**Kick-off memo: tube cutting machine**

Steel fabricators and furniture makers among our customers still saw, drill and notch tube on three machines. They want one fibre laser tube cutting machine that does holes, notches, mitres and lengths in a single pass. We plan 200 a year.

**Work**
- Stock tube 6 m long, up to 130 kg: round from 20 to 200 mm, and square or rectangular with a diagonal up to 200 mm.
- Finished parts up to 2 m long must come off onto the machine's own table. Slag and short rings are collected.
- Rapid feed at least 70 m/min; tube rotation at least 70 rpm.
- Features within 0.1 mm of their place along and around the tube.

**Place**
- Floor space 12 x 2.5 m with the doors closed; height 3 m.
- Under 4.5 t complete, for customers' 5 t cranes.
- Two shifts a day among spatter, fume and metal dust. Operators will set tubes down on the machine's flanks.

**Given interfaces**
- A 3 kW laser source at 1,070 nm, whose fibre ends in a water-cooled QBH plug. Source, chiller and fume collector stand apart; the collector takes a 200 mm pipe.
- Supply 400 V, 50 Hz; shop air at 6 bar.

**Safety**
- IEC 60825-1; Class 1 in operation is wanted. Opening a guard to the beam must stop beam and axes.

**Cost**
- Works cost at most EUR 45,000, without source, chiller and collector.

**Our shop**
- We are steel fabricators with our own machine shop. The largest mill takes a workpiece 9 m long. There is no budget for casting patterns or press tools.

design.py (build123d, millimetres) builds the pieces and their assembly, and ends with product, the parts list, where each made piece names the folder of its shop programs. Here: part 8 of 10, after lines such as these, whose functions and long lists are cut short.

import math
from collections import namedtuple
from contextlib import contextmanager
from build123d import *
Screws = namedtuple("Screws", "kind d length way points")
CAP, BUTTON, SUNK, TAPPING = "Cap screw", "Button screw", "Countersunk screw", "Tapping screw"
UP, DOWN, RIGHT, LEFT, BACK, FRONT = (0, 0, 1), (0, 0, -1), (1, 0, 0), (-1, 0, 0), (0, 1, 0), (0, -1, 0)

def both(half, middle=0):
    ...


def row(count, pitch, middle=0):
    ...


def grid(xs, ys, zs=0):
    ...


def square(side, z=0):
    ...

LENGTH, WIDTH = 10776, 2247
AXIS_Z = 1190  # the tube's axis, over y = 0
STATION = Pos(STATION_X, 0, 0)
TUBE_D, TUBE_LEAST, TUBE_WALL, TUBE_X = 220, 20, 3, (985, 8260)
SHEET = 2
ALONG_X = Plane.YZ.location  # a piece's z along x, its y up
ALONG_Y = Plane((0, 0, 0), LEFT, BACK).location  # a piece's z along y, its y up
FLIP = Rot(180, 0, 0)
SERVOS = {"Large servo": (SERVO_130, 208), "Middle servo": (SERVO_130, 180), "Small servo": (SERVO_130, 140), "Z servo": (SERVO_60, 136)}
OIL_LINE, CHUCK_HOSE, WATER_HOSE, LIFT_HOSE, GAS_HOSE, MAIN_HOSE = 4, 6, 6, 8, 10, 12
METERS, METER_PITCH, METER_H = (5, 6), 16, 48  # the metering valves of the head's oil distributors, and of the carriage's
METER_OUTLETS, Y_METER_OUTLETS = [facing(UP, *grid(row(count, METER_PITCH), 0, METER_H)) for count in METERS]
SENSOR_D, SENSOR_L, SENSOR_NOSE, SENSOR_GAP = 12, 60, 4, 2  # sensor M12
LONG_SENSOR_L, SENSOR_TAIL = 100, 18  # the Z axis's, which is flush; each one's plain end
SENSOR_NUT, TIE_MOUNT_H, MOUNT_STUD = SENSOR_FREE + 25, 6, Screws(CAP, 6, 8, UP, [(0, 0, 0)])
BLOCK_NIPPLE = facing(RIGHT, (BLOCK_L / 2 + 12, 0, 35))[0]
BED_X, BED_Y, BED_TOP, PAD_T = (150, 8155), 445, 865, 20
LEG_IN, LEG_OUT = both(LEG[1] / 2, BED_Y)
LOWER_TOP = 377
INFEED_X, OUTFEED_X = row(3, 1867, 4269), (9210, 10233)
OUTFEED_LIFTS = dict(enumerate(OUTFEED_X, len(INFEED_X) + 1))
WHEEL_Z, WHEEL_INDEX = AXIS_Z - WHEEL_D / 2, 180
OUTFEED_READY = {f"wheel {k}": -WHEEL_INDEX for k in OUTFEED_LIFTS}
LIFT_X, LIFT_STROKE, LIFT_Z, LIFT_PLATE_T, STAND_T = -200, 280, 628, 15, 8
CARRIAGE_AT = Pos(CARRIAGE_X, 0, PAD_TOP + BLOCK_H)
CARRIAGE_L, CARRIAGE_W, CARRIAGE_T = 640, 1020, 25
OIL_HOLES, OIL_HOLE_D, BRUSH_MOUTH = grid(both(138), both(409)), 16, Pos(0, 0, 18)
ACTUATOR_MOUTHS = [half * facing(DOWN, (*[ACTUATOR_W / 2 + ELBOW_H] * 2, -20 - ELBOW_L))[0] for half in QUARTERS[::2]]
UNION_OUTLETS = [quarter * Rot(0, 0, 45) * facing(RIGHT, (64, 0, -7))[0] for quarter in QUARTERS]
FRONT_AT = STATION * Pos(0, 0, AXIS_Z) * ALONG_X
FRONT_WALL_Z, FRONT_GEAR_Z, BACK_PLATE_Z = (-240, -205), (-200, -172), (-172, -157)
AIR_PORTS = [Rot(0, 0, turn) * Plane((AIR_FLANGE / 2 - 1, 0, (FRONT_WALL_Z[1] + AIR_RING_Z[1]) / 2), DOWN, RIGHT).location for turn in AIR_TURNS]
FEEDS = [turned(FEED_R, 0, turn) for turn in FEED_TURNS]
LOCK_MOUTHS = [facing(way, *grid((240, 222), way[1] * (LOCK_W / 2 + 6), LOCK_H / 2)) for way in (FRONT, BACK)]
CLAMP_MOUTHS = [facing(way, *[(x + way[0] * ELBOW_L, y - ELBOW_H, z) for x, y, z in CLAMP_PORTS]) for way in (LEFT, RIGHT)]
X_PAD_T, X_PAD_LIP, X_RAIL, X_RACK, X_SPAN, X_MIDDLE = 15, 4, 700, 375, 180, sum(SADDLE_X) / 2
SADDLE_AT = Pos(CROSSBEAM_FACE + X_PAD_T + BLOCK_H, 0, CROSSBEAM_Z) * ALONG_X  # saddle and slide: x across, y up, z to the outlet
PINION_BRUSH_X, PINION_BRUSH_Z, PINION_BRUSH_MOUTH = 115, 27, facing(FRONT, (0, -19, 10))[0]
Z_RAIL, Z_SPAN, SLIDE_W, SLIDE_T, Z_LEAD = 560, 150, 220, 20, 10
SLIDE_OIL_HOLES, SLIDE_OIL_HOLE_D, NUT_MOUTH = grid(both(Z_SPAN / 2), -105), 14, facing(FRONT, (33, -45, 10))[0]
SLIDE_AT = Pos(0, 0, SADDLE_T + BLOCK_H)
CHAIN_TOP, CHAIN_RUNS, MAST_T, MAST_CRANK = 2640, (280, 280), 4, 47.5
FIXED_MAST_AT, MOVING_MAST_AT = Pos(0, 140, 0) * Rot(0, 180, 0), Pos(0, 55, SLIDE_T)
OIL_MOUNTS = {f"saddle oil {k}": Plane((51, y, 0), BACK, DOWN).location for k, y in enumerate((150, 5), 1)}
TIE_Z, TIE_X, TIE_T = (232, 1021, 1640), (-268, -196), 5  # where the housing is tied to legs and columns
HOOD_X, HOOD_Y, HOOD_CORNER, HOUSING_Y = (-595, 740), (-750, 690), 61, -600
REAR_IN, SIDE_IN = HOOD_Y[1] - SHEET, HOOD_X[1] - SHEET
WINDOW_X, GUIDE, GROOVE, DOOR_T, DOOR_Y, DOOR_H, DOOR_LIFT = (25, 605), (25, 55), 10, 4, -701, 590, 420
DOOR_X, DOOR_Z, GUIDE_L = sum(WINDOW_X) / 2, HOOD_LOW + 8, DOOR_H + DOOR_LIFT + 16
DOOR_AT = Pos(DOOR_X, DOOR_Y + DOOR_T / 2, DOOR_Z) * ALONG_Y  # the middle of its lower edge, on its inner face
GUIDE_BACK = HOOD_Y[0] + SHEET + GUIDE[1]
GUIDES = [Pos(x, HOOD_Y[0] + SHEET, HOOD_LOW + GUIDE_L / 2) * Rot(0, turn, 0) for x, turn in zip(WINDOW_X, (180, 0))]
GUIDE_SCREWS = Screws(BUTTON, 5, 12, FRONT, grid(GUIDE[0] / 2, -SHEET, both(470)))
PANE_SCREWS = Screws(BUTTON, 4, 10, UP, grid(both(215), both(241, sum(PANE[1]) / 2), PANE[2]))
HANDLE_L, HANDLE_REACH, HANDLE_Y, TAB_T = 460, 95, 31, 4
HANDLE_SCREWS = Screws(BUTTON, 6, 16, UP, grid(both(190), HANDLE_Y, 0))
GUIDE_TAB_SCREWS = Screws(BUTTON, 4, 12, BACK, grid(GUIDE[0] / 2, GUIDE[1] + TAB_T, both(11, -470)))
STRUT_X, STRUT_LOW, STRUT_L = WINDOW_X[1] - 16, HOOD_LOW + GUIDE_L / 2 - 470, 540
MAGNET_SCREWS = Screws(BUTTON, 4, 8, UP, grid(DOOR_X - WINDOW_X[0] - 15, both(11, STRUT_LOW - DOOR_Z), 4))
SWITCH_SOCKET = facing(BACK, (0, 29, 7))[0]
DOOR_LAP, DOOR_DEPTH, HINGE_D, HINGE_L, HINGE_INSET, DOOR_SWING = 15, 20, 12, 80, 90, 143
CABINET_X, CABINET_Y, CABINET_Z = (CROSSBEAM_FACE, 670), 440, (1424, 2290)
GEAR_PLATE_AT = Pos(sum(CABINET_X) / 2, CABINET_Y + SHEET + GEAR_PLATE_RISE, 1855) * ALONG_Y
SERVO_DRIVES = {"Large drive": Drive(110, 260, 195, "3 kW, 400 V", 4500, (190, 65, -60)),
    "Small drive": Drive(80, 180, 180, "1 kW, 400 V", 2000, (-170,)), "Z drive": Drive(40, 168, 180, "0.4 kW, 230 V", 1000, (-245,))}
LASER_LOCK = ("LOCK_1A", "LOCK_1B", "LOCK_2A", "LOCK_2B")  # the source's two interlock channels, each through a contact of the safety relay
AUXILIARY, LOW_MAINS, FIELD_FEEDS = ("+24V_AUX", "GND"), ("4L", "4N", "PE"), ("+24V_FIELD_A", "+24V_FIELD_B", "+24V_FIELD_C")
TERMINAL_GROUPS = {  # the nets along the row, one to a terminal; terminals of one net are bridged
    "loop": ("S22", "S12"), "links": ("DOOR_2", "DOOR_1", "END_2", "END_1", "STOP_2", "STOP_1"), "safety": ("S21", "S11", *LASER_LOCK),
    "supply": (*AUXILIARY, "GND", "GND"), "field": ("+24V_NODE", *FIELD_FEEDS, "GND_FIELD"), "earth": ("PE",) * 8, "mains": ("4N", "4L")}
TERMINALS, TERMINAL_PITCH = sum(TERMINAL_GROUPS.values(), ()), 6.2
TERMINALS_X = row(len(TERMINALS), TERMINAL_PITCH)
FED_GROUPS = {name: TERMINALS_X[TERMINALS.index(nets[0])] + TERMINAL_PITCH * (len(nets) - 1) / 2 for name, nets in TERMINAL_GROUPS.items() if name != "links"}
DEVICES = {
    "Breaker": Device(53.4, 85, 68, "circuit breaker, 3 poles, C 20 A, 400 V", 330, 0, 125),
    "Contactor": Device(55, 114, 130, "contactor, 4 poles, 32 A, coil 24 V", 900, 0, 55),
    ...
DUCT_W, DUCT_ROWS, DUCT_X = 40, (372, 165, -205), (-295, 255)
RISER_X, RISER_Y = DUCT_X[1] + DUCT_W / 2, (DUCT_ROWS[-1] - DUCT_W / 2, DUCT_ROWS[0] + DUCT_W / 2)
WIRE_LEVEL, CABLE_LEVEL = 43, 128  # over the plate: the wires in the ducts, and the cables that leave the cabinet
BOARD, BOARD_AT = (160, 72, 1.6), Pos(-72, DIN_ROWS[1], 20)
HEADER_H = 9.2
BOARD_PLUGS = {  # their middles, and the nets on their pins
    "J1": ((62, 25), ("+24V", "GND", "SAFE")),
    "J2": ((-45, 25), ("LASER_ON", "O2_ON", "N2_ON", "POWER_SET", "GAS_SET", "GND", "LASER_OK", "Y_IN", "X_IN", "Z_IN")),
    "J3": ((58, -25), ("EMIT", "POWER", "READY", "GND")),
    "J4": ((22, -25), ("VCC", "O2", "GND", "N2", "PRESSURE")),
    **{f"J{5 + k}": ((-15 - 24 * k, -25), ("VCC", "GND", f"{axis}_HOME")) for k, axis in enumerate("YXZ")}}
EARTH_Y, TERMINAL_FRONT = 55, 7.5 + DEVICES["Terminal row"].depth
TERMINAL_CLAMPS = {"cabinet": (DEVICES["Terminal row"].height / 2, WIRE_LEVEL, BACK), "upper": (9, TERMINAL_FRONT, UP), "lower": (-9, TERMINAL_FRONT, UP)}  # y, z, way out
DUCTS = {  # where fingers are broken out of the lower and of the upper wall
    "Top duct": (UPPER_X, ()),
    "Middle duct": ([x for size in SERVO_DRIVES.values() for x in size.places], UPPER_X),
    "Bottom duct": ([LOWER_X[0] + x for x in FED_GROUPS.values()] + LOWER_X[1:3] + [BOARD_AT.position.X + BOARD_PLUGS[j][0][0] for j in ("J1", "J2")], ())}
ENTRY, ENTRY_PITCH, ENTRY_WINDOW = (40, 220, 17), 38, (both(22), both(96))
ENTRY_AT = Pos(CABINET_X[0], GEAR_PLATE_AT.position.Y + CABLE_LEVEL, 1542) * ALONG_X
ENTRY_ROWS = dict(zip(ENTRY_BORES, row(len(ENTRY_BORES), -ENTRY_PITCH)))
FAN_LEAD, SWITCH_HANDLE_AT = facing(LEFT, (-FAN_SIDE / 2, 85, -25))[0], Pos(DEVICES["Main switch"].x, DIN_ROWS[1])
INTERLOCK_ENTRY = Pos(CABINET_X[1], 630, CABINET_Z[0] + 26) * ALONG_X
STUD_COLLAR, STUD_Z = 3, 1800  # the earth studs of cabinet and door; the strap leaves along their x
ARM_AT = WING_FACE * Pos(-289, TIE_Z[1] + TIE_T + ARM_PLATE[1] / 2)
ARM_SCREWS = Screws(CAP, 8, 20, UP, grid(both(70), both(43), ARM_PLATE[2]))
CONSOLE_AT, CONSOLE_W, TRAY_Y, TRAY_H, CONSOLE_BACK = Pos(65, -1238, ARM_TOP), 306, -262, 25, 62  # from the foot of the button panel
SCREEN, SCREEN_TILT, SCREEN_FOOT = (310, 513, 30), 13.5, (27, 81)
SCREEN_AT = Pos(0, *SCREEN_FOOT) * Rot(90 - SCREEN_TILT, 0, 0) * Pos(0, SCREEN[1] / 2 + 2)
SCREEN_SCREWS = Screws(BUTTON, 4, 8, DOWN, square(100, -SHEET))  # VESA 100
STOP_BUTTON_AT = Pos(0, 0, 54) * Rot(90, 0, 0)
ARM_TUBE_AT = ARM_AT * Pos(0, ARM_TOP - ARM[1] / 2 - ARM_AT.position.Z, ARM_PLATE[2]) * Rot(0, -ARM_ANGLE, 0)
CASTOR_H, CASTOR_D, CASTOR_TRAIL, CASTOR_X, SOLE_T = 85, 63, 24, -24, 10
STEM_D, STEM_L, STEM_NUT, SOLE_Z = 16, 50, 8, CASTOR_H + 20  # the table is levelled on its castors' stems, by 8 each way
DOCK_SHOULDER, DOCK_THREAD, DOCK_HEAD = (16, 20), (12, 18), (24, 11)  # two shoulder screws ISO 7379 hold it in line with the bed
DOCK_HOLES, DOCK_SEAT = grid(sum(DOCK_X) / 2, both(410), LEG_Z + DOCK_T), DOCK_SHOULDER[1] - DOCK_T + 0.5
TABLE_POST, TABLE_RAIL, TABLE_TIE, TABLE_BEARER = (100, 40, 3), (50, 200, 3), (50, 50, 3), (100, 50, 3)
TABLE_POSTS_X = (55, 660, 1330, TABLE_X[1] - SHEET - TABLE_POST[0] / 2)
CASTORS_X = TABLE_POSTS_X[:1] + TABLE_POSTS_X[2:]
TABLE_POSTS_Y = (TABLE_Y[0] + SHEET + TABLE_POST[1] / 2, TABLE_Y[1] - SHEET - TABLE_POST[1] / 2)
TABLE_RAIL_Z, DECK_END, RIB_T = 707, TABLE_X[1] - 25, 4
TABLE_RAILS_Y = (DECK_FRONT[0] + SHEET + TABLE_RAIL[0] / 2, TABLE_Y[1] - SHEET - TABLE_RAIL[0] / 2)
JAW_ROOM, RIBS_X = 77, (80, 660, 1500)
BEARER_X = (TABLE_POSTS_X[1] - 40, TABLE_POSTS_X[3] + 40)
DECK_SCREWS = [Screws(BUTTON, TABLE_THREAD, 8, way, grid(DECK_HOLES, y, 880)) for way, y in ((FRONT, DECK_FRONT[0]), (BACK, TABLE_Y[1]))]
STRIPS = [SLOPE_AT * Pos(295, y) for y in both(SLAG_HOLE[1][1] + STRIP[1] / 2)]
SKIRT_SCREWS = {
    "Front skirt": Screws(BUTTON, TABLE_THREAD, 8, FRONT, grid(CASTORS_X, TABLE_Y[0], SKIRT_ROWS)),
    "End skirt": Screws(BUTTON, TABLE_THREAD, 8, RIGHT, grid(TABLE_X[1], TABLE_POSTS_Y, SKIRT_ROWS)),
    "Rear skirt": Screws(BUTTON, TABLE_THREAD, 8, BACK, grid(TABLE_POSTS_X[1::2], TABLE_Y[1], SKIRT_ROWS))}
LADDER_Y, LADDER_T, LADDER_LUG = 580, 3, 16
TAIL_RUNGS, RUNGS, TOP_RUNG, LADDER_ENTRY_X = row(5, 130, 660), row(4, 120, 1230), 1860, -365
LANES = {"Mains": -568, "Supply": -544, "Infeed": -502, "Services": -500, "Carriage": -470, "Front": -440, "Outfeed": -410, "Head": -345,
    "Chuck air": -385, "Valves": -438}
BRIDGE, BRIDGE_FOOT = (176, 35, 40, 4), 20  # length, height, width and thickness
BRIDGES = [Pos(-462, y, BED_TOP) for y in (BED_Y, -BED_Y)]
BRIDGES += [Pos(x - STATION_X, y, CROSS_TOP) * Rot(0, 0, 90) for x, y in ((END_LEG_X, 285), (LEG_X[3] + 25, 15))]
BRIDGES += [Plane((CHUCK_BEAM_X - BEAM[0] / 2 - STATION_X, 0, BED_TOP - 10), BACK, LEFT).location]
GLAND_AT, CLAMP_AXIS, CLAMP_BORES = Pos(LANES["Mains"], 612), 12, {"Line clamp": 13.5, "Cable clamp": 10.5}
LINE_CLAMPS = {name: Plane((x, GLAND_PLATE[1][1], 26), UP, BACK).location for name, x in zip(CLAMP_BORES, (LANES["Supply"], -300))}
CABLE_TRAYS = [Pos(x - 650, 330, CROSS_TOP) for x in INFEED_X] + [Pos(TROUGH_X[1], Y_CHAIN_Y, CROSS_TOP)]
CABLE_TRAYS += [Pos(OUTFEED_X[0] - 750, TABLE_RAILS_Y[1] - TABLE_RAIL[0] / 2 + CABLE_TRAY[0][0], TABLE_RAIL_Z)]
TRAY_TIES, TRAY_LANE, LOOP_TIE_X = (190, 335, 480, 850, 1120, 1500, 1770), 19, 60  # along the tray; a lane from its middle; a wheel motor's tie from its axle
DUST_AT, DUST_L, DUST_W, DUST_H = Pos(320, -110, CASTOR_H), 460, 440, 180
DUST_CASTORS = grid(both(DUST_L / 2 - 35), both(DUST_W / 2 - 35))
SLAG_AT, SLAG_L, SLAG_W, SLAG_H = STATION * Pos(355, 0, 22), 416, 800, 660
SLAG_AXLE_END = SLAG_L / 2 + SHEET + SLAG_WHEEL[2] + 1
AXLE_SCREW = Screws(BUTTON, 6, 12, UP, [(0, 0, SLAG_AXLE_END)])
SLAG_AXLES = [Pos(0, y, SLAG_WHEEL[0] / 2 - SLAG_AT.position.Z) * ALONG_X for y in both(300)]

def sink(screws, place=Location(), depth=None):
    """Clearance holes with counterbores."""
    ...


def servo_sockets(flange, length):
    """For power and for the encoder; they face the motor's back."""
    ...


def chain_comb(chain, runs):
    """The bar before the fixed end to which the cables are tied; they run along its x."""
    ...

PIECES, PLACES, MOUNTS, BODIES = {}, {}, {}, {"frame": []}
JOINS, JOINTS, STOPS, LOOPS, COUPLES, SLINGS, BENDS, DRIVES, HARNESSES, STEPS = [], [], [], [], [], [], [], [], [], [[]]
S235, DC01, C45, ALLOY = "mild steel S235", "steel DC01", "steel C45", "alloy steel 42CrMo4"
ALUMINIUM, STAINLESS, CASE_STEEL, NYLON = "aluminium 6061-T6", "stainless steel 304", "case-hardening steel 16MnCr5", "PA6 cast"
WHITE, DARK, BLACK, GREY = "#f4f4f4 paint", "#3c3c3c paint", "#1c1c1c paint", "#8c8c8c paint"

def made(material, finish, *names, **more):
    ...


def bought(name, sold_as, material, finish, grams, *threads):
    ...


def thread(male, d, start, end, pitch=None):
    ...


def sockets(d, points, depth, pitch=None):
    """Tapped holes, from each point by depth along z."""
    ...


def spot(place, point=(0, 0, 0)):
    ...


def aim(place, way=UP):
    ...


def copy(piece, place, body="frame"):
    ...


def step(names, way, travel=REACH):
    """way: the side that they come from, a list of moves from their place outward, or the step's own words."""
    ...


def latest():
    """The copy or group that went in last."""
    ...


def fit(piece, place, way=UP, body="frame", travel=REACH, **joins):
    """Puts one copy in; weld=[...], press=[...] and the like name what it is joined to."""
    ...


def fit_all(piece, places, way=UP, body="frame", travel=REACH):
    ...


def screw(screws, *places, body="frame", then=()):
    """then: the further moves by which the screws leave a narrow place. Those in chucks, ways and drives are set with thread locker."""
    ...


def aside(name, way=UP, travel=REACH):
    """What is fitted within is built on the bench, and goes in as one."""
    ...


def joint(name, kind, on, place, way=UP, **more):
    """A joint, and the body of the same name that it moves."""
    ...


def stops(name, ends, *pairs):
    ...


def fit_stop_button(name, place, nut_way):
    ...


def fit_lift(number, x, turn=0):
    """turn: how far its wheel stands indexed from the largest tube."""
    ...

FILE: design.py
def fit_window():
    made(ALUMINIUM, BLACK, "Door guide")
    made(S235, DARK, "Window door", "Strut tab")
    strut, door = "friction gas spring 8/18 with eyes, stroke 430, 60 N", "window door"
    bought("Strut tube", strut, "steel", "black paint", 330)
    bought("Strut rod", strut, "steel", "chrome", 200)
    bought("Window pane", "laser safety pane, 6 thick, OD 6 at 1070 nm, cut and drilled", "acrylic", "#2a2c2b plastic", 1870)
    bought("Door handle", f"tube handle 25 x {HANDLE_L}, two posts M6", "aluminium", "aluminium", 380,
        *sockets(6, [(x, 0, 0) for x, _, _ in HANDLE_SCREWS.points], -16))
    bought("Door switch", "coded magnetic safety switch, 2 NC, 24 V", "PA6", "red plastic", 40)
    bought("Door magnet", "coded magnet for a safety switch", "PA6", "red plastic", 25)
    at, guides_at = STATION * DOOR_AT, [STATION * place for place in GUIDES]
    with aside("window", BACK):
        leaf = fit("Window door", at, UP, door)
        fit("Window pane", at, BACK, door)
        screw(PANE_SCREWS, at, body=door)
        guides = [fit("Door guide", place, aim(place, RIGHT)) for place in guides_at]
        fit("Door switch", STATION * Pos(WINDOW_X[0] - GUIDE[0] / 2, GUIDE_BACK, STRUT_LOW) * ALONG_Y, BACK)
        fit("Door magnet", at * Pos(MAGNET_SCREWS.points[0][0], STRUT_LOW - DOOR_Z), BACK, door)
        screw(MAGNET_SCREWS, at, body=door)
        fit("Strut tab", guides_at[1], BACK)
        screw(GUIDE_TAB_SCREWS, guides_at[1], Pos(WINDOW_X[0] - WINDOW_X[1] - GUIDE[0], 0, 0) * guides_at[1])
        low, high = (at * Pos(DOOR_X - STRUT_X, STRUT_LOW - DOOR_Z + up) for up in (0, STRUT_L))
        spring = step([copy("Strut rod", low), copy("Strut tube", high, door)], BACK)
        screw(Screws(CAP, 6, 20, UP, [(0, 0, 25)]), low)
        screw(Screws(CAP, 6, 30, UP, [(0, 0, 25)]), high, body=door)
    screw(GUIDE_SCREWS, *guides_at)
    fit("Door handle", at * Pos(0, HANDLE_Y, -DOOR_T), FRONT, door)
    screw(HANDLE_SCREWS, at, body=door)
    joint(door, "slide", "frame", at, BACK, range=[0, DOOR_LIFT], holds_by=spring)
    stops(door, (0, DOOR_LIFT), (leaf, guides[0]), (leaf, guides[0]))


def fit_console():
    made(S235, GREY, "Console arm")
    made(S235, WHITE, "Arm flange", "Console base")
    made(DC01, WHITE, "Console top", "Console cheek")
    computer, button = "CNC panel computer with 21.5 inch touch screen, 230 V 90 W, VESA 100", "emergency stop 22 mm, compact, 40 mm head, twist release, 2 NC"
    bought("Panel computer", computer, "aluminium", "black paint", 5200, *sockets(4, square(100), 8))
    bought("Screen glass", computer, "glass", "#858585 plastic", 650)
    bought("Stop button", button, "PA6", "yellow plastic", 42, thread(True, 22, (0, 0, 0), (0, 0, -47), 1.5))
    bought("Stop button head", button, "PA6", "red plastic", 14)
    bought("Stop button nut", "fixing ring M22 x 1.5", "PA6", "black plastic", 4, thread(False, 22, (0, 0, 0), (0, 0, 6), 1.5))
    bought("Mouse", "wireless computer mouse", "ABS", "black plastic", 80)
    root, at = STATION * ARM_AT, STATION * CONSOLE_AT
    with aside("console", aim(root)):
        flange = fit("Arm flange", root)
        arm = fit("Console arm", STATION * ARM_TUBE_AT, weld=[flange])
        shell = [fit("Console base", at, weld=[arm]), fit("Console top", at)]
        for x, way in ((-CONSOLE_W / 2 - SHEET, LEFT), (CONSOLE_W / 2, RIGHT)):
            fit("Console cheek", at * Pos(x, 0, 0), way, weld=shell)
    screw(ARM_SCREWS, root)
    fit_stop_button("emergency stop", at * STOP_BUTTON_AT, [(0, 48, 0), (0, 0, 60)])
    screen = step([copy("Panel computer", at * SCREEN_AT), copy("Screen glass", at * SCREEN_AT * Pos(0, 0, SCREEN[2] - 2))], aim(SCREEN_AT))
    JOINS.append([*screen, "glue"])
    screw(SCREEN_SCREWS, at * SCREEN_AT)
    fit("Mouse", at * Pos(112, -62, TRAY_H), rests=shell[1:])


def fit_castor(name, place, body="frame"):
    wheel_at = place * Pos(-CASTOR_TRAIL, 0, CASTOR_D / 2 - CASTOR_H) * ALONG_Y
    step([copy(f"{name} fork", place, body), copy(f"{name} wheel", wheel_at, body)], DOWN)


def fit_table():
    made(S235, DARK, "Table post", "Corner post", "Post sole", "Table rail", "Table tie", "Dock bar", "Table bearer", "Deck rib", "Table end")
    made(STAINLESS, "stainless steel", "Deck", "Spatter strip")
    made(DC01, WHITE, *SKIRT_SCREWS)
    castor = f"low swivel castor 63 with brake, levelling stem M{STEM_D} x {STEM_L} and lock nut, 150 kg"
    bought("Levelling castor fork", castor, "steel", "black paint", 410, thread(True, STEM_D, (0, 0, SOLE_Z - CASTOR_H), (0, 0, STEM_L)))
    bought("Levelling castor wheel", castor, "PA6", "black plastic", 90)
    bought("Dock screw", "shoulder screw ISO 7379, 16 f9 x 20, M12", "steel", "blackened steel", 83,
        thread(True, DOCK_THREAD[0], (0, 0, -DOCK_SHOULDER[1]), (0, 0, -DOCK_SHOULDER[1] - DOCK_THREAD[1])))
    with aside("table", RIGHT):
        tie_z = LOWER_TOP - TABLE_BEARER[1] - TABLE_TIE[1] / 2
        ties = [fit("Dock bar", STATION)]
        ties += fit_all("Table tie", [STATION * Pos(x, TABLE_POSTS_Y[0] + TABLE_POST[1] / 2, tie_z) for x in TABLE_POSTS_X[1:]])
        bearers = [fit("Table bearer", STATION * Pos(BEARER_X[0], y, LOWER_TOP - TABLE_BEARER[1] / 2),
            weld=ties[1:]) for y in both(LEG_IN - TABLE_BEARER[0] / 2)]
        for x in OUTFEED_X:
            fit("Lift stand", Pos(x + LIFT_X, 0, 0), weld=bearers)
        rails = []
        for y, rail_y, way in zip(TABLE_POSTS_Y, TABLE_RAILS_Y, (FRONT, BACK)):
            posts = []
            for x, tie in zip(TABLE_POSTS_X, ties):
                posts.append(fit("Corner post" if x == TABLE_POSTS_X[-1] else "Table post", STATION * Pos(x, y, 0), way, weld=[tie]))
                if x in CASTORS_X:
                    fit("Post sole", STATION * Pos(x, y, SOLE_Z), DOWN, weld=posts[-1:])
            rails.append(fit("Table rail", STATION * Pos(0, rail_y, TABLE_RAIL_Z + TABLE_RAIL[1] / 2), weld=posts))
        fit("Cable tray", CABLE_TRAYS[-1], weld=rails[1:])
        for x in RIBS_X:
            fit("Deck rib", STATION * Pos(x, 0, 0), weld=rails)
        fit("Table end", STATION * Pos(DECK_END, 0, 0), RIGHT, weld=rails)
        for x, y, z in grid(CASTORS_X, TABLE_POSTS_Y, CASTOR_H):
            fit_castor("Levelling castor", STATION * Pos(x + CASTOR_X, y, z) * Rot(0, 0, 180 if x == TABLE_POSTS_X[0] else 0))
        for k, x in OUTFEED_LIFTS.items():
            fit_lift(k, x, WHEEL_INDEX)
        with aside("deck"):
            deck = fit("Deck", STATION)
            for place in STRIPS:
                fit("Spatter strip", STATION * place, weld=[deck])
        for screws in DECK_SCREWS:
            screw(screws, STATION)
        for name, screws in SKIRT_SCREWS.items():
            fit(name, STATION, screws.way)
            screw(screws, STATION)
    fit_all("Dock screw", [STATION * Pos(point) for point in DOCK_HOLES])


def weld_tub(name, place, length, body):
    made(DC01, BLACK, name, f"{name} end")
    tub = fit(name, place, UP, body)
    return [fit(f"{name} end", end * Pos(length / 2, 0, 0), aim(end, RIGHT), body, weld=[tub]) for end in (place, place * Rot(0, 0, 180))]


def fit_carts():
    made(S235, "steel", "Cart axle")
    castor = "low swivel castor 63 with brake, stem M10, 150 kg"
    bought("Castor fork", castor, "steel", "black paint", 330, thread(True, 10, (0, 0, 0), (0, 0, 15)))
    bought("Castor wheel", castor, "PA6", "black plastic", 90)
    bought("Cart wheel", "cast iron wheel 80 x 24, bore 12", "cast iron", "black paint", 520)
    bought("Axle cap", "axle end screw M6 x 12 with a flat head of 20 and a locking patch", "steel", "zinc steel", 9,
        thread(True, AXLE_SCREW.d, (0, 0, 0), (0, 0, -AXLE_SCREW.length)))
    joint("dust cart", "slide", "frame", DUST_AT, LEFT, range=[0, 600], loose=True)  # both carts roll freely on the floor
    joint("slag cart", "slide", "frame", SLAG_AT, BACK, range=[0, 1700], loose=True)
    with aside("dust cart", LEFT):
        weld_tub("Dust tub", DUST_AT, DUST_L, "dust cart")
        for point in DUST_CASTORS:
            fit_castor("Castor", DUST_AT * Pos(point), "dust cart")
        fit_all("Castor nut", [DUST_AT * Pos(x, y, SHEET) for x, y, _ in DUST_CASTORS], UP, "dust cart")
    with aside("slag cart", BACK):
        ends = weld_tub("Slag tub", SLAG_AT, SLAG_L, "slag cart")
        for place in SLAG_AXLES:
            fit("Cart axle", SLAG_AT * place, RIGHT, "slag cart", 500, weld=ends)
            for end in (SLAG_AT * place, SLAG_AT * place * FLIP):
                wheel, hub = f"cart wheel {len(PLACES.get('Cart wheel', ())) + 1}", end * Pos(0, 0, SLAG_L / 2 + SHEET + 0.5)
                fit("Cart wheel", hub, aim(end), wheel)
                fit("Axle cap", end * Pos(0, 0, SLAG_AXLE_END), aim(end), "slag cart")
                joint(wheel, "hinge", "slag cart", hub)


def load_tube():
    PIECES["Tube"] = {"bought": "stainless steel tube 220 x 3, the workpiece", "material": STAINLESS, "finish": "stainless steel", "grams": 117500,
        "prop": True}
    place = Pos(TUBE_X[0], 0, AXIS_Z) * ALONG_X
    lowered = {name: (0, 0, -LIFT_STROKE) for k in OUTFEED_LIFTS for name in BODIES[f"lift {k}"] + BODIES[f"wheel {k}"]}
    fit("Tube", place, {"from": RIGHT, "travel": LENGTH - TUBE_X[0], "aside": lowered}, "tube")
    # Both chucks grip it; with their jaws open it is drawn out through the front one and past the table
    joint("tube", "slide", "W2 axis", place, range=[0, LENGTH - TUBE_X[0]], after=OUTFEED_READY, loose=True)


# ---- Hoses and wiring
Cable = namedtuple("Cable", "kind d bend")  # bend: its least inside radius at rest, in diameters
MAINS, MAINS_LEAD, VALVE_SUPPLY, LAMP_LEAD = (Cable(f"{cores} cable", d, 3) for cores, d in (("5x4", 12.6), ("3x0.75", 5.7), ("6x1.5", 9.5), ("2x0.5", 5)))
POWER, BRAKED_POWER, ENCODER, CONTROL = (Cable(f"{cores} screened chain cable", d, 5) for cores, d in (
    ("4x1.5", 8.5), ("6x0.75", 8.1), ("6x0.34", 6.5), ("8x0.25", 6.8)))
SENSOR_CABLE, WHEEL_CABLE = Cable("3x0.25 chain cable", 4.3, 3), Cable("5x0.5 chain cable", 6.2, 3)
FAN_CABLE, FAN_LOOP = Cable("2x0.5 chain cable", 5, 3), 235  # its slack beside the door's hinges
REED_LEAD, SAFETY_CABLE = Cable("3x0.14 cable", 3.5, 3), Cable("4x0.34 cable", 5.2, 3)
BUS, COAX, FIBRE = Cable("Cat6", 6, 4), Cable("coax", 5, 5), Cable("fibre", 7, 10)
HOSES = {d: Cable(kind, d, 3) for d, kind in ((4, "PA hose 4x2.5"), (6, "PU hose 6x4"), (8, "PU hose 8x5"), (10, "PA hose 10x6"), (12, "PU hose 12x8"))}
WIRE_D = {0.5: 1.7, 0.75: 2.3, 1.5: 3, 2.5: 3.7, 4: 4.2, 6: 4.8}  # by mm2
PLUG_REACH = {"M23": 64, "M17": 52, "M12": 40, "M8": 30, "D-sub": 34, "RJ45": 22, "SMA": 14, "pluggable": 10, "ring": 11, "ferrule": 5}
CORE_COLOURS = ("brown", "white", "blue", "black", "grey", "pink", "red", "violet")
NET_COLOURS = {"PE": "green-yellow", "N": "blue", "4N": "blue", "L2": "black", "L3": "grey"}


def placed(name):
    piece, number = name.rsplit("-", 1)
    return PLACES[piece][int(number) - 1]


def port(point, out, across=RIGHT):
    return Plane(point, across, out).location


def to(x=None, y=None, z=None):
    """A corner of a run: None keeps the value of the corner before, and ... takes that of the hold or end ahead."""
    return (x, y, z)


def bent_line(corners, radius):
    """The points and the length of a line whose corners are bent to the radius, or as wide as its legs allow."""
    legs = [b - a for a, b in zip(corners, corners[1:])]
    turns = [math.radians(a.get_angle(b)) for a, b in zip(legs, legs[1:])]
    wanted = [0, *[radius * math.tan(turn / 2) for turn in turns], 0]
    shares = [leg.length / max(a + b, leg.length) for leg, a, b in zip(legs, wanted, wanted[1:])]
    points, length = [], sum(leg.length for leg in legs)
    for k, turn in enumerate(turns, 1):
        if turn > 0.01:
            before, after, cut = legs[k - 1].normalized(), legs[k].normalized(), wanted[k] * min(shares[k - 1:k + 1])
            bend = Edge.make_tangent_arc(corners[k] - before * cut, before, corners[k] + after * cut)
            points += [bend @ t for t in (0.1, 0.5, 0.9)]
            length += bend.length - 2 * cut
    return points, length


class Harness:
    """A tree of runs between ends and holds, laid after the latest step if none is named. Points and ways lie in its present frame."""

    def __init__(self, name, frame=Location(), after=None):
        self.frame, self.entry = frame, {"name": name, "after": after or latest(), "ends": {}, "holds": {}, "runs": [], "wires": [], "cables": []}
        self.at, self.way, self.side, self.nets, self.free, self.runs, self.lines = {}, {}, {}, {}, {}, [], []

    def __enter__(self):
        return self

    def end(self, name, by, on, place, nets=(), **more):
        """place lies on the copy; its z is the way out, and its x the row of the pins."""
        place, self.nets[name] = placed(on) * place, list(nets)
        reach = next((mm for kind, mm in PLUG_REACH.items() if by.startswith(kind)), 0)
        self.at[name], self.way[name] = Vector(spot(place, (0, 0, reach))), Vector(aim(place))
        self.entry["ends"][name] = {"on": on, "by": by, "at": spot(place), "out": aim(place), "row": aim(place, RIGHT), **more}
        return name

    def board_end(self, ref, **more):
        middle, nets = BOARD_PLUGS[ref]
        self.end(ref, "pluggable", "Interface board-1", Pos(*middle, BOARD[2] + HEADER_H), nets)
        self.entry["ends"][ref] = {"board": "Interface board-1", "ref": ref, **more}
        return ref

    def hold(self, name, point, way, **how):
        """by: the copy that grips the bundle; without it, a loose breakout."""
        self.at[name], self.way[name] = Vector(spot(self.frame, point)), Vector(aim(self.frame, way))
        self.entry["holds"][name] = how
        return name

    def tie(self, name, on, point, way, side):
        """The bundle lies on this side of a point of the copy."""
        self.side[name] = Vector(aim(self.frame, side))
        return self.hold(name, point, way, tie=on)

    def pad(self, on, point, way, side, by="tape"):
        """A self-adhesive clip, or a plug of sealant, on a face of the copy."""
        name = f"pad {len(self.side) + 1}"
        self.side[name] = Vector(aim(self.frame, side))
        return self.hold(name, point, way, by=by, on=on)

    def tie_on(self, name, on, place=Pos(0, 0, TIE_MOUNT_H)):
        """The bundle lies on a place of the copy, along its x."""
        place = self.frame.inverse() * placed(on) * place
        return self.tie(name, on, spot(place), aim(place, RIGHT), aim(place))

    def on_mounts(self, *names):
        return [self.tie_on(name, MOUNTS[name]) for name in names]

    def run(self, start, *via, radius=None, length=None, **more):
        """From hold to hold by the corners between them, or with a length through points of the machine. Gives the last hold."""
        corners = []
        for stop in via:
            if isinstance(stop, str):
                self.runs.append((start, stop, corners, self.frame, radius, length, more))
                start, corners = stop, []
            else:
                corners.append(stop)
        return start

    def comb(self, root, level, names, reach, duct=None):
        """A trunk from the root along -x at the level (y, z), from which each end branches so far before its place."""
        here, branch = self.frame.inverse(), {"dressed": True} if duct else {}
        trunk = {**branch, "in": duct} if duct else {}
        names = sorted(names, key=lambda name: -spot(here, self.at[name])[0])
        for name in names:
            point, out = Vector(spot(here, self.at[name])), Vector(aim(here, self.way[name]))
            if name != names[-1] and spot(here, self.at[root])[0] > point.X + reach + (20 if duct else 45):
                root = self.run(root, self.hold(f"before {name}", (point.X + reach, *level), LEFT), **trunk)
            self.run(root, tuple(point + out * max((Vector(point.X, *level) - point).dot(out), 18)), name, **branch)

    def close_after(self, after, *names):
        """These ends and holds are closed at another step."""
        for name in names:
            {**self.entry["ends"], **self.entry["holds"]}[name]["after"] = after

    def pin(self, end, net):
        """The terminal row gives each wire a clamp of its own, by the terminal's number; elsewhere the wires of a net share a twin ferrule."""
        if end in self.free:
            number = next(k for k in self.free[end] if TERMINALS[k - 1] == net)
            self.free[end].remove(number)
            return str(number)
        if net not in self.nets[end]:
            self.nets[end].append(net)
        return str(self.nets[end].index(net) + 1)

    def cable(self, cable, start, end, nets=(), amps=0.1):
        """nets: their names, or their amps by name."""
        self.lines.append((cable, start, end))
        self.entry["cables"].append({"kind": cable.kind, "d": cable.d, "from": start, "to": end})
        for net in nets:
            pins = self.pin(start, net), self.pin(end, net)
            colour = NET_COLOURS.get(net, CORE_COLOURS[int(pins[1]) - 1])
            self.entry["cables"][-1].setdefault("cores", []).append([net, *pins, colour, nets[net] if isinstance(nets, dict) else amps * (net != "PE")])
        return start, end

    def hose(self, name, d, source, sink):
        """Between two fittings, each a copy and a place on it. Gives its two ends."""
        return self.cable(HOSES[d], self.end(f"{name} in", "fitting", *source), self.end(f"{name} out", "fitting", *sink))

    def wire(self, net, mm2, colour, amps, *ends):
        for pair in zip(ends, ends[1:]):
            self.lines.append((Cable("wire", WIRE_D[mm2], 2), *pair))
            pins = [f"{end}.{self.pin(end, name)}" for end, name in zip(pair, net.split(">") * 2)]
            self.entry["wires"].append([net, *pins, f"{mm2} mm2 {colour}", amps])

    def route(self, start, end, before=None):
        if start == end:
            return [end]
        for near in [b if a == start else a for a, b, *_ in self.runs if start in (a, b) and before not in (a, b)]:
            if rest := self.route(near, end, start):
                return [start, *rest]

    def lead(self, stop, toward, radius):
        """The corner by which a run leaves a hold or an end squarely, if it needs one."""
        way, off = self.way[stop], toward - self.at[stop]
        way = -way if stop in self.entry["holds"] and off.dot(way) < 0 else way
        return [self.at[stop] + way * min(radius, 0.3 * off.length)] if way.get_angle(off) > 3 else []

    def corners(self, start, end, given, frame, radius):
        point, ahead, line = spot(frame.inverse(), self.at[start]), spot(frame.inverse(), self.at[end]), [self.at[start]]
        for corner in given:
            point = [old if v is None else new if v is ... else v for v, old, new in zip(corner, point, ahead)]
            line.append(Vector(spot(frame, point)))
        line.append(self.at[end])
        return line[:1] + self.lead(start, line[1], radius) + line[1:-1] + self.lead(end, line[-2], radius) + line[-1:]

    def __exit__(self, *_):
        """Lays the bundles on their ties, and cuts each run to the length of its way."""
        routes = [(cable, self.route(start, end)) for cable, start, end in self.lines]

        def bundle(*stops):
            """Its radius, its least bend and the number of its lines."""
            cables = [cable for cable, route in routes if set(stops) <= set(route)]
            return (0.6 if len(cables) > 1 else 0.5) * math.hypot(*[c.d for c in cables]), max(c.d * c.bend for c in cables), len(cables)

        for name, hold in self.entry["holds"].items():
            self.at[name] += self.side.get(name, Vector()) * bundle(name)[0]
            hold.update(at=[round(v, 1) for v in self.at[name]], along=list(self.way[name]))
        for start, end, given, frame, radius, length, more in self.runs:
            half, bend, count = bundle(start, end)
            if count > 2 and not {"chain", "in"} & set(more):
                more = {**more, "cover": "ties"}
            radius = radius or half + 1.5 * bend
            points, length = (given, length) if length else bent_line(self.corners(start, end, given, frame, radius), radius)
            self.entry["runs"].append({"via": [start, math.ceil(length), *[[round(v, 1) for v in p] for p in points], end], **more})
        HARNESSES.append(self.entry)


def run_chain(loom, name, chain, runs, moving):
    """From the comb of a drag chain through it to a tie on what it feeds. Gives the tie on the comb."""
    fixed = loom.tie_on(name, f"{name}-1", chain_comb(chain, runs))
    tails = -sum(spot(placed(f"{name}-1").inverse(), loom.at[tie])[0] for tie in (fixed, moving))
    bend = [spot(placed(f"{name}-1") * Rot(0, turn, 0), (chain.radius, 0, 0)) for turn in (90, 0, -90)]
    loom.run(fixed, *bend, moving, length=tails + math.pi * chain.radius, chain=True)
    return fixed


def pipe_front_chuck():
    with Harness("Front chuck hoses") as loom:  # two ring mains from the lock valve through the tees of all four cylinders
        for k, (channel, lengths) in enumerate((("close", (165, 415, 415, 415, 200)), ("open", (225, 385, 385, 385, 100)))):
            tees = [(f"Clamp cylinder-{n}", side[k]) for n in range(1, 5) for side in CLAMP_MOUTHS]
            mouths = [("Lock valve-1", LOCK_MOUTHS[1][k]), *tees, ("Lock valve-1", LOCK_MOUTHS[0][k])]
            for n, length in enumerate(lengths):
                loom.run(*loom.hose(f"{channel} {n + 1}", CHUCK_HOSE, *mouths[2 * n:2 * n + 2]), length=length)


def chuck_air_ways():
    """From each port of the air ring, through spindle and back plate, to the lock valve."""
    return [{"of": "air", "bar": 8, "in": spot(FRONT_AT * inlet, (0, 0, -14)), "out": spot(FRONT_AT, (*feed, BACK_PLATE_Z[1] - 2)), "bore": 3}
        for inlet, feed in zip(AIR_PORTS, FEEDS)]


def pipe_rear_chuck():
    with Harness("Rear chuck hoses", after="Outer actuator case-1") as loom:
        for k, mouth in enumerate(UNION_OUTLETS):
            name, length = (("Outer", 172), ("Inner", 85))[k % 2]
            sink = (f"{name} actuator case-1", ACTUATOR_MOUTHS[k // 2])
            start, end = loom.hose(f"{name.lower()} {('close', 'open')[k // 2]}", CHUCK_HOSE, ("Union rotor-1", mouth), sink)
            loom.close_after(sink[0], loom.run(start, end, length=length))
            loom.close_after("Union rotor-1", start)


def oil_lines(loom, distributor, outlets, blocks):
    """A line from each outlet to a rail block. Gives their ends by the blocks' numbers."""
    return {n: loom.hose(f"block {n}", OIL_LINE, (distributor, mouth), (f"Rail block-{n}", BLOCK_NIPPLE)) for n, mouth in zip(blocks, outlets[::-1])}


def pipe_carriage_oil(after):
    over, outlets = CARRIAGE_T + METER_H + 20, list(Y_METER_OUTLETS)
    with Harness("Rear gear oil", CARRIAGE_AT, "Foot dowel-2") as loom:
        start, end = loom.hose("gear", OIL_LINE, ("Long oil distributor-1", outlets.pop(4)), ("Oil brush-2", BRUSH_MOUTH))
        loom.run(start, to(z=over), to(y=180), (20, ..., ...), end)
    with Harness("Carriage oil", CARRIAGE_AT, after) as loom:
        near, far = loom.on_mounts("oil 1", "oil 2")
        loom.run(near, far)
        start, end = loom.hose("rack", OIL_LINE, ("Long oil distributor-1", outlets.pop(3)), ("Oil brush-1", BRUSH_MOUTH))
        loom.run(start, to(z=over), to(..., ...), end)
        for n, (start, end) in oil_lines(loom, "Long oil distributor-1", outlets, (4, 3, 1, 2)).items():
            x, y, _ = OIL_HOLES[n - 1]
            if y < 0:
                loom.run(start, to(z=over), to(y=170), (..., 90, ...), near)
            first, side = ((far, to(y=-368)), -1) if y < 0 else ((start, to(z=over)), 1)
            seal = loom.pad("Carriage plate-1", (x, y + side * OIL_HOLE_D / 2, CARRIAGE_T - 6), DOWN, (0, -side, 0), "glue")
            clip = [to(y=250), to(..., 305, ...), loom.pad("Carriage plate-1", (60, 330, CARRIAGE_T), BACK, UP), to(y=350)] if n == 4 else []
            loom.run(*first, *clip, (..., ..., CARRIAGE_T + 24), seal, to(z=...), to(x - math.copysign(6, x), ...), end)
            loom.close_after("Carriage plate-1", seal)


def pipe_head_oil():
    *outlets, last = METER_OUTLETS
    with Harness("Saddle oil", STATION * SADDLE_AT, "Rail block-8") as loom:  # down between the saddle and the rails
        upper, lower = loom.on_mounts(*OIL_MOUNTS)
        loom.run(upper, lower)
        lines = oil_lines(loom, "Oil distributor-1", outlets, (6, 5, 7, 8))
        brush = loom.hose("pinion", OIL_LINE, ("Oil distributor-1", last), ("Pinion brush-1", PINION_BRUSH_MOUTH))
        fork = loom.hold("oil lines", (5, 200, -28), RIGHT)
        loom.run(fork, to(x=..., z=-16), upper)
        for start, _ in (*lines.values(), brush):
            loom.run(start, to(z=-METER_H - 18), to(x=-65), fork)
            loom.close_after(MOUNTS[lower], start)
        for n, (_, end) in lines.items():
            loom.run(lower if n % 2 else upper, to(y=...), end, radius=50)
        pad = loom.pad("Saddle-1", (85, X_SPAN / 2 - 8, 0), FRONT, DOWN)
        loom.run(upper, pad, brush[1])
        loom.close_after(MOUNTS[lower], fork, upper, lower, pad, brush[1])
    with Harness("Slide oil", STATION * SADDLE_AT * SLIDE_AT, "Z rail-2") as loom:  # over the slide's face, round its top and through its holes
        over, low, lines = SLIDE_T + METER_H + 20, SLIDE_T + 14, oil_lines(loom, "Oil distributor-2", outlets, (9, 11, 10, 12))
        clips = {9: loom.pad("Head slide-1", (0, -35, SLIDE_T), LEFT, UP), 10: loom.pad("Chain mast-2", spot(MOVING_MAST_AT, (0, 182, MAST_CRANK)), LEFT, DOWN)}
        clips[12] = loom.pad("Head slide-1", (Z_SPAN / 2 + 20, 170, SLIDE_T), BACK, UP)
        seal = loom.pad("Head slide-1", spot(Pos(SLIDE_OIL_HOLES[1]), (0, -SLIDE_OIL_HOLE_D / 2, SLIDE_T - 5)), DOWN, BACK, "glue")
        start, end = loom.hose("nut", OIL_LINE, ("Oil distributor-2", last), ("Ball nut-1", NUT_MOUTH))
        loom.run(start, to(z=over), to(y=-12), to(z=low + 2), to(x=...), to(y=...), end)
        ways = {9: (to(y=...), to(z=low - 6), clips[9], to(x=..., z=low), to(y=SLIDE_OIL_HOLES[0][1])), 10: (to(y=...), clips[10], to(..., 237)),
            11: (to(y=...), seal), 12: (to(..., 122), to(y=145, z=...), clips[12], to(..., 237))}
        for n, (start, end) in lines.items():
            loom.run(start, to(z=over), *ways[n], to(z=...), end)
            loom.close_after("Oil distributor-2", start)
            loom.close_after(f"Rail block-{n}", end)


DRIVE_COPIES = {"Y": "Large drive-1", "W2": "Large drive-2", "W1": "Large drive-3", "X": "Small drive-1", "Z": "Z drive-1"}
MOTORS = {"Y": ("Large servo", 1, 9), "W2": ("Middle servo", 1, 6), "W1": ("Large servo", 2, 9), "X": ("Small servo", 1, 3.5), "Z": ("Z servo", 1, 2.8)}  # copy, amps
PANEL_AT = STATION * GEAR_PLATE_AT
FIELD_AMPS = dict(zip(("+24V_NODE", *FIELD_FEEDS), (0.7, 3.4, 2.2, 3.4)))  # the valve terminal's electronics and sensors, and its three power feeds
WHEEL_FEEDS = [FIELD_FEEDS[k] for k in (0, 0, 1, 2, 2)]  # the second also works the valves


def drive_end(loom, axis, name, by, side, x, level, **more):
    """On a drive's top (side 1) or underside (-1); x in parts of its width; a level under 0 counts from its front."""
    size = SERVO_DRIVES[DRIVE_COPIES[axis][:-2]]
    place = port((x * size.width, side * (size.height / 2 - 15), level % size.depth), (0, side, 0), UP)
    return loom.end(f"{axis} drive {name}", by, DRIVE_COPIES[axis], place, **more)


def front_end(loom, name, by, device, x, y, **more):
    return loom.end(name, by, f"{device}-1", port((x, y, 7.5 + DEVICES[device].depth), UP), **more)


def terminals(loom, name, clamps, nets):
    """An end on the neighbouring terminals that carry these nets, in one of their three rows of clamps."""
    count, (y, z, way) = len(nets), TERMINAL_CLAMPS[clamps]
    first = next(k for k in range(len(TERMINALS)) if sorted(TERMINALS[k:k + count]) == sorted(nets))
    xs = dict(enumerate(TERMINALS_X[first:first + count], first + 1))
    pins = {str(k): spot(placed("Terminal row-1"), (x, y, z)) for k, x in xs.items()}
    end = loom.end(f"{name} terminals", "ferrule", "Terminal row-1", port((sum(xs.values()) / count, y, z), way), pins=pins)
    loom.free[end] = list(xs)
    if clamps != "cabinet":
        loom.close_after("Terminal row-1", end)
    return end


def field_cable(loom, cable, name, clamps, end, nets, amps=0.05):
    """From the terminal row to a unit outside the cabinet."""
    return loom.cable(cable, terminals(loom, name, clamps, nets), end, nets, amps)

def wire_cabinet(earth_screw):
    with Harness("Cabinet", PANEL_AT, "Riser duct-1") as loom:
        rows = [[], [], [], []]  # the ends on each duct, and on the riser

        def clamps(device, side, duct, x=0, pitch=8):
            place = port((x, side * DEVICES[device].height / 2, WIRE_LEVEL), (0, side, 0))
            rows[duct].append(loom.end(f"{device.lower()} {'top' if side > 0 else 'bottom'}", "ferrule", f"{device}-1", place, pitch=pitch))
            return rows[duct][-1]

        switch = clamps("Main switch", 1, 3, x=RISER_X - DEVICES["Main switch"].x, pitch=7)
        breaker, contactor, control, supply = [(clamps(name, 1, 0), clamps(name, -1, 1)) for name in ("Breaker", "Contactor", "Control breaker", "Power supply")]
        fuses, relay = [(clamps(name, 1, 0, pitch=6), clamps(name, -1, 1, pitch=6)) for name in ("Fuse module", "Safety relay")]
        bus, head = clamps("Bus module", 1, 2, pitch=4), clamps("Head controller", 1, 2)
        loop, safety, low, field, earth, mains = groups = [terminals(loom, name, "cabinet", TERMINAL_GROUPS[name]) for name in FED_GROUPS]
        drives = [drive_end(loom, axis, "supply", "ferrule", 1, 0, WIRE_LEVEL, pitch=6) for axis in DRIVE_COPIES]
        board, signals = loom.board_end("J1"), loom.board_end("J2")
        frame = loom.end("frame", "ring M8", earth_screw, placed(earth_screw).inverse() * PANEL_AT * port((340.5, EARTH_Y, 174), DOWN, LEFT))
        for phase in ("L1", "L2", "L3"):
            loom.wire(f"1{phase}", 6, "black", 16, switch, breaker[0])
            loom.wire(f"2{phase}", 6, "black", 15, breaker[1], contactor[0])
            loom.wire(f"3{phase}", 6, "black", 15, contactor[1], drives[0])
            loom.wire(f"3{phase}", 4, "black", 10, *drives[:5 if phase == "L1" else 4])  # 6 of the 9 kW go on from the first drive
        loom.wire("1L2", 4, "black", 3.5, breaker[0], control[0])
        loom.wire("1N", 4, "blue", 6, switch, control[0], drives[-1])
        for end in (switch, *drives, supply[1], frame):
            loom.wire("PE", 1.5 if end == supply[1] else 4, "green-yellow", 0, earth, end)
        for net, colour in (("4L", "red"), ("4N", "blue")):
            loom.wire(net, 0.75, colour, 3.5, control[1], supply[1], mains)
        loom.wire("P24", 4, "violet", 9, fuses[0], supply[0], contactor[0])
        loom.wire("P24_SWITCHED", 4, "violet", 9, contactor[1], fuses[1])
        loom.wire("GND", 4, "white", 9, supply[0], fuses[0], low)
        loom.wire("GND>GND_FIELD", 2.5, "white", 9, supply[0], field)
        for net, amps in FIELD_AMPS.items():
            loom.wire(net, 0.75, "violet", amps, fuses[1], field)
        loom.wire("+24V_DRIVES", 0.75, "violet", 3.2, fuses[1], *drives[::-1])
        loom.wire("+24V", 0.75, "violet", 2.1, fuses[1], relay[0], bus, board)
        loom.wire("+24V_HEAD", 0.5, "violet", 1.3, fuses[1], head)
        loom.wire("+24V_AUX", 0.5, "violet", 1.7, fuses[1], low)
        loom.wire("GND", 0.75, "white", 3.2, low, *drives)
        loom.wire("GND", 0.75, "white", 3.4, low, board, bus, head, relay[0], contactor[0])
        for net in LASER_LOCK:  # at once: the beam goes off
            loom.wire(net, 0.5, "orange", 0.05, relay[0], safety)
        loom.wire("SAFE", 0.5, "orange", 0.2, board, relay[1], *drives[::-1])  # at once: the order to emit drops, and the drives brake
        loom.wire("STO_1", 0.5, "orange", 0.4, contactor[0], relay[1], *drives[::-1])  # at rest: torque and mains go off
        loom.wire("STO_2", 0.5, "orange", 0.1, relay[1], *drives[::-1])
        loom.wire("RESET", 0.5, "orange", 0.05, bus, contactor[1])  # through its mirror contact
        loom.wire("S34", 0.5, "orange", 0.05, contactor[1], relay[0])
        for net, end in zip(("S11", "S12", "S21", "S22"), (safety, loop) * 2):
            loom.wire(net, 0.5, "orange", 0.05, relay[1], end)
        for net in BOARD_PLUGS["J2"][1]:
            loom.wire(net, 0.5, "grey", 0.02, bus, signals)
        riser = loom.hold("riser", (RISER_X, DUCT_ROWS[1] - 80, WIRE_LEVEL), BACK)
        for duct, y, names in zip(DUCTS, DUCT_ROWS, (rows[0], rows[1] + drives, rows[2] + groups + [board, signals])):
            first = max(x for xs in DUCTS[duct] for x in xs) + 22
            root = loom.run(riser, to(y=y), loom.hold(duct.lower(), (first, y, WIRE_LEVEL), LEFT), dressed=True, **{"in": "Riser duct-1"})
            loom.comb(root, (y, WIRE_LEVEL), names, 22, f"{duct}-1")
        loom.run(riser, switch, dressed=True, **{"in": "Riser duct-1"})
        loom.run(riser, to(y=...), to(x=325), to(z=125), frame)
        loom.close_after(latest(), frame)
    with Harness("Field bus", PANEL_AT) as loom:
        start, end = loom.cable(BUS, front_end(loom, "bus out", "RJ45", "Bus module", 22, 14), front_end(loom, "head in", "RJ45", "Head controller", 12, 14))
        loom.run(start, to(z=CABLE_LEVEL - 10), to(x=...), end, dressed=True)
        loom.close_after("Head controller-1", start, end)
        pads = [loom.pad("Cabinet-1", (GEAR_PLATE_AT.position.X - CABINET_X[1] + SHEET, y, CABLE_LEVEL), BACK, RIGHT) for y in row(3, 110, -20)]
        start, corners = front_end(loom, "head out", "RJ45", "Head controller", -14, 14), [to(z=...), to(..., DUCT_ROWS[2]), *pads]
        for axis in list(DRIVE_COPIES)[::-1]:
            end = loom.cable(BUS, start, drive_end(loom, axis, "in", "RJ45", 1, 0.22, -21))[1]
            loom.run(start, *corners, to(y=DUCT_ROWS[1]), to(x=..., z=...), end, dressed=True)
            if axis != "Y":
                start, corners = drive_end(loom, axis, "out", "RJ45", 1, -0.22, -21), []
                loom.close_after(DRIVE_COPIES[axis], start, end)


def wire_interlock():
    with Harness("Side panel interlock", STATION) as loom:
        inside, switch = field_cable(loom, SAFETY_CABLE, "panel", "upper", loom.end("panel switch", "M8 4", "Panel switch-1", SWITCH_SOCKET),
            ("DOOR_1", "S12", "DOOR_2", "S22"))
        x, y, z = INTERLOCK_ENTRY.position
        pads = [loom.pad("Cabinet floor-1", (x - 125 * k, y, CABINET_Z[0]), LEFT, UP) for k in (1, 2)]
        loom.run(switch, to(y=y - 60), (x + 40, y, z), to(x=x - 45), (x - 95, ..., ...), *pads, to(x=...), to(z=...), inside)


def bond_door():
    with Harness("Door earth", STATION) as loom:
        ring = port((0, 0, STUD_COLLAR), RIGHT, UP)
        cabinet, door = [loom.end(name, "ring M6", f"Earth stud-{k}", ring) for k, name in enumerate(("cabinet", "door"), 1)]
        loom.wire("PE", 4, "green-yellow flex", 0, cabinet, door)
        loom.run(cabinet, to(z=STUD_Z - 125), to(..., ...), door, radius=35)
        loom.close_after("Earth stud-1", cabinet)


def wire_fan():
    with Harness("Cabinet fan", STATION) as loom:
        inside, fan = field_cable(loom, FAN_CABLE, "fan", "upper", loom.end("fan", "lead", "Filter fan-1", FAN_LEAD), AUXILIARY, 0.85)
        y, floor = REAR_IN - 28, CABINET_Z[0]
        pads = [loom.pad("Cabinet floor-1", (x, y, floor), RIGHT, UP) for x in row(3, 160, 380)]
        wall = loom.pad("Cabinet-1", (CABINET_X[1] - SHEET, y, floor + 55), UP, LEFT)
        door = loom.pad("Cabinet door-1", (CABINET_X[1] - 75, HOOD_Y[1] + DOOR_DEPTH - SHEET, floor + 200), UP, FRONT)
        loom.run(inside, to(y=...), to(z=...), *pads, to(x=...), wall)
        loom.run(wall, spot(STATION, (CABINET_X[1] - 65, y - 40, floor + 130)), door, length=FAN_LOOP)
        loom.run(door, to(z=...), fan)


def servo_cables(loom, axis):
    """Gives their two ends on the drive, and the two on the motor."""
    motor, number, amps = MOTORS[axis]
    sizes, mouths = SERVOS[motor][0].sockets, servo_sockets(*SERVOS[motor])
    plugs = [loom.end(f"{axis} {name}", f"M{size} {pins}", f"{motor} case-{number}", mouth) for name, size, pins, mouth in zip(
        ("motor", "encoder"), sizes, (6, 8), mouths)]
    ends = [drive_end(loom, axis, "motor", "ferrule", -1, 0.25, -33, pitch=6), drive_end(loom, axis, "encoder", "D-sub 15", -1, -0.25, -33)]
    brake = ["Z_BRAKE+", "Z_BRAKE-"] if axis == "Z" else []
    loom.cable(BRAKED_POWER if brake else POWER, ends[0], plugs[0], [f"{axis}_{phase}" for phase in "UVW"] + ["PE"] + brake, amps)
    loom.cable(ENCODER, ends[1], plugs[1], [f"{axis}_{net}" for net in ("5V", "0V", "DATA+", "DATA-", "BAT+", "BAT-")], 0.15)
    return ends, plugs


def sensor_cable(loom, axis):
    k, signal = "YXZ".index(axis), f"{axis}_HOME"
    sensor, length = ("Long limit sensor-1", LONG_SENSOR_L) if axis == "Z" else (f"Limit sensor-{k + 1}", SENSOR_L)
    plug = loom.end(f"{axis} sensor", "M12 4", sensor, Pos(0, 0, length), ("VCC", None, "GND", signal))
    return loom.cable(SENSOR_CABLE, loom.board_end(f"J{5 + k}", keyed="coding pins"), plug, ("VCC", "GND", signal), 0.02)


def pressure_cable(loom, signal, size, socket, unit, switch):
    """From a socket of the valve terminal, M8 or M12, to a unit's pressure switch."""
    name, nets = signal.lower().replace("_", " "), ("+24V_NODE", None, "GND", signal)
    return loom.cable(SENSOR_CABLE, loom.end(f"{name} input", f"M{size} 4", "Valve terminal-1", socket, nets, keyed="numbered sleeves"),
        loom.end(f"{name} switch", "M8 4", unit, switch, nets, keyed="numbered sleeves"), filter(None, nets), 0.03)


def stop_cable(loom, number, clamps, nets):
    button = loom.end("stop button", "ferrule", f"Stop button-{number}", port((0, -11, -30), FRONT, UP), pitch=5)
    return field_cable(loom, SAFETY_CABLE, "stop", clamps, button, nets)


def leave_cabinet(loom, name, ends=(), side=BACK):
    """From the ends through the cable entry to the ladder. Gives the tie there, and leaves the harness in the station's frame."""
    loom.frame = PANEL_AT
    x, y, z = spot(GEAR_PLATE_AT.inverse() * ENTRY_AT, (0, ENTRY_ROWS[name], -ENTRY[2] / 2))
    entry = loom.hold("entry", (x, y, z), LEFT, by="Entry half-1")
    loom.comb(entry, (y, z), ends, 130)
    loom.frame = STATION
    return loom.run(entry, to(TIE_X[1], ...), ladder_tie(loom, "ladder", LADDER_ENTRY_X, loom.at[entry].Z, LEFT, side))


def ladder_tie(loom, name, x, z, way, side):
    return loom.tie(name, "Cable ladder-1", (x, LADDER_Y + LADDER_T * (side == BACK), z), way, side)


def rung_ties(loom, lane, rungs, side=BACK):
    return [ladder_tie(loom, f"{lane.lower()} rung {z:.0f}{'ab'[side == BACK]}", LANES[lane], z, UP, side) for z in rungs]


def bridge_tie(loom, lane, number=1):
    return loom.tie(f"bridge {number}", f"Tie bridge-{number}", (LANES[lane], BRIDGES[number - 1].position.Y, BED_TOP + BRIDGE[1]), FRONT, UP)


def bridge_ties(loom, number):
    """At both ends of a bridge that lies across the bed, from the rear."""
    return [loom.tie_on(f"bridge {number}{side}", f"Tie bridge-{number}", Pos(x, 0, BRIDGE[1])) for side, x in zip("ab", both(-68))]


def tray_run(loom, start, corners, trays, lane, until):
    """Along the trays as far as an x, tied at each station. Gives the ties by their x."""
    ties, way = {}, math.copysign(1, until - loom.at[start].X)
    for number in trays:
        for k, x in list(enumerate(TRAY_TIES, 1))[::int(way)]:
            if (until - CABLE_TRAYS[number - 1].position.X - x) * way > 0:
                tie = loom.tie_on(f"tray {number} tie {k}", f"Cable tray-{number}", Pos(x, lane, SHEET))
                start, corners, ties[loom.at[tie].X] = loom.run(start, *corners, tie), (), tie
    return ties


def line_clamp(loom, name):
    return loom.hold("clamp", spot(Pos(0, 0, TIE_Z[0]) * LINE_CLAMPS[name], (0, 0, CLAMP_AXIS)), UP, by=f"{name}-1")
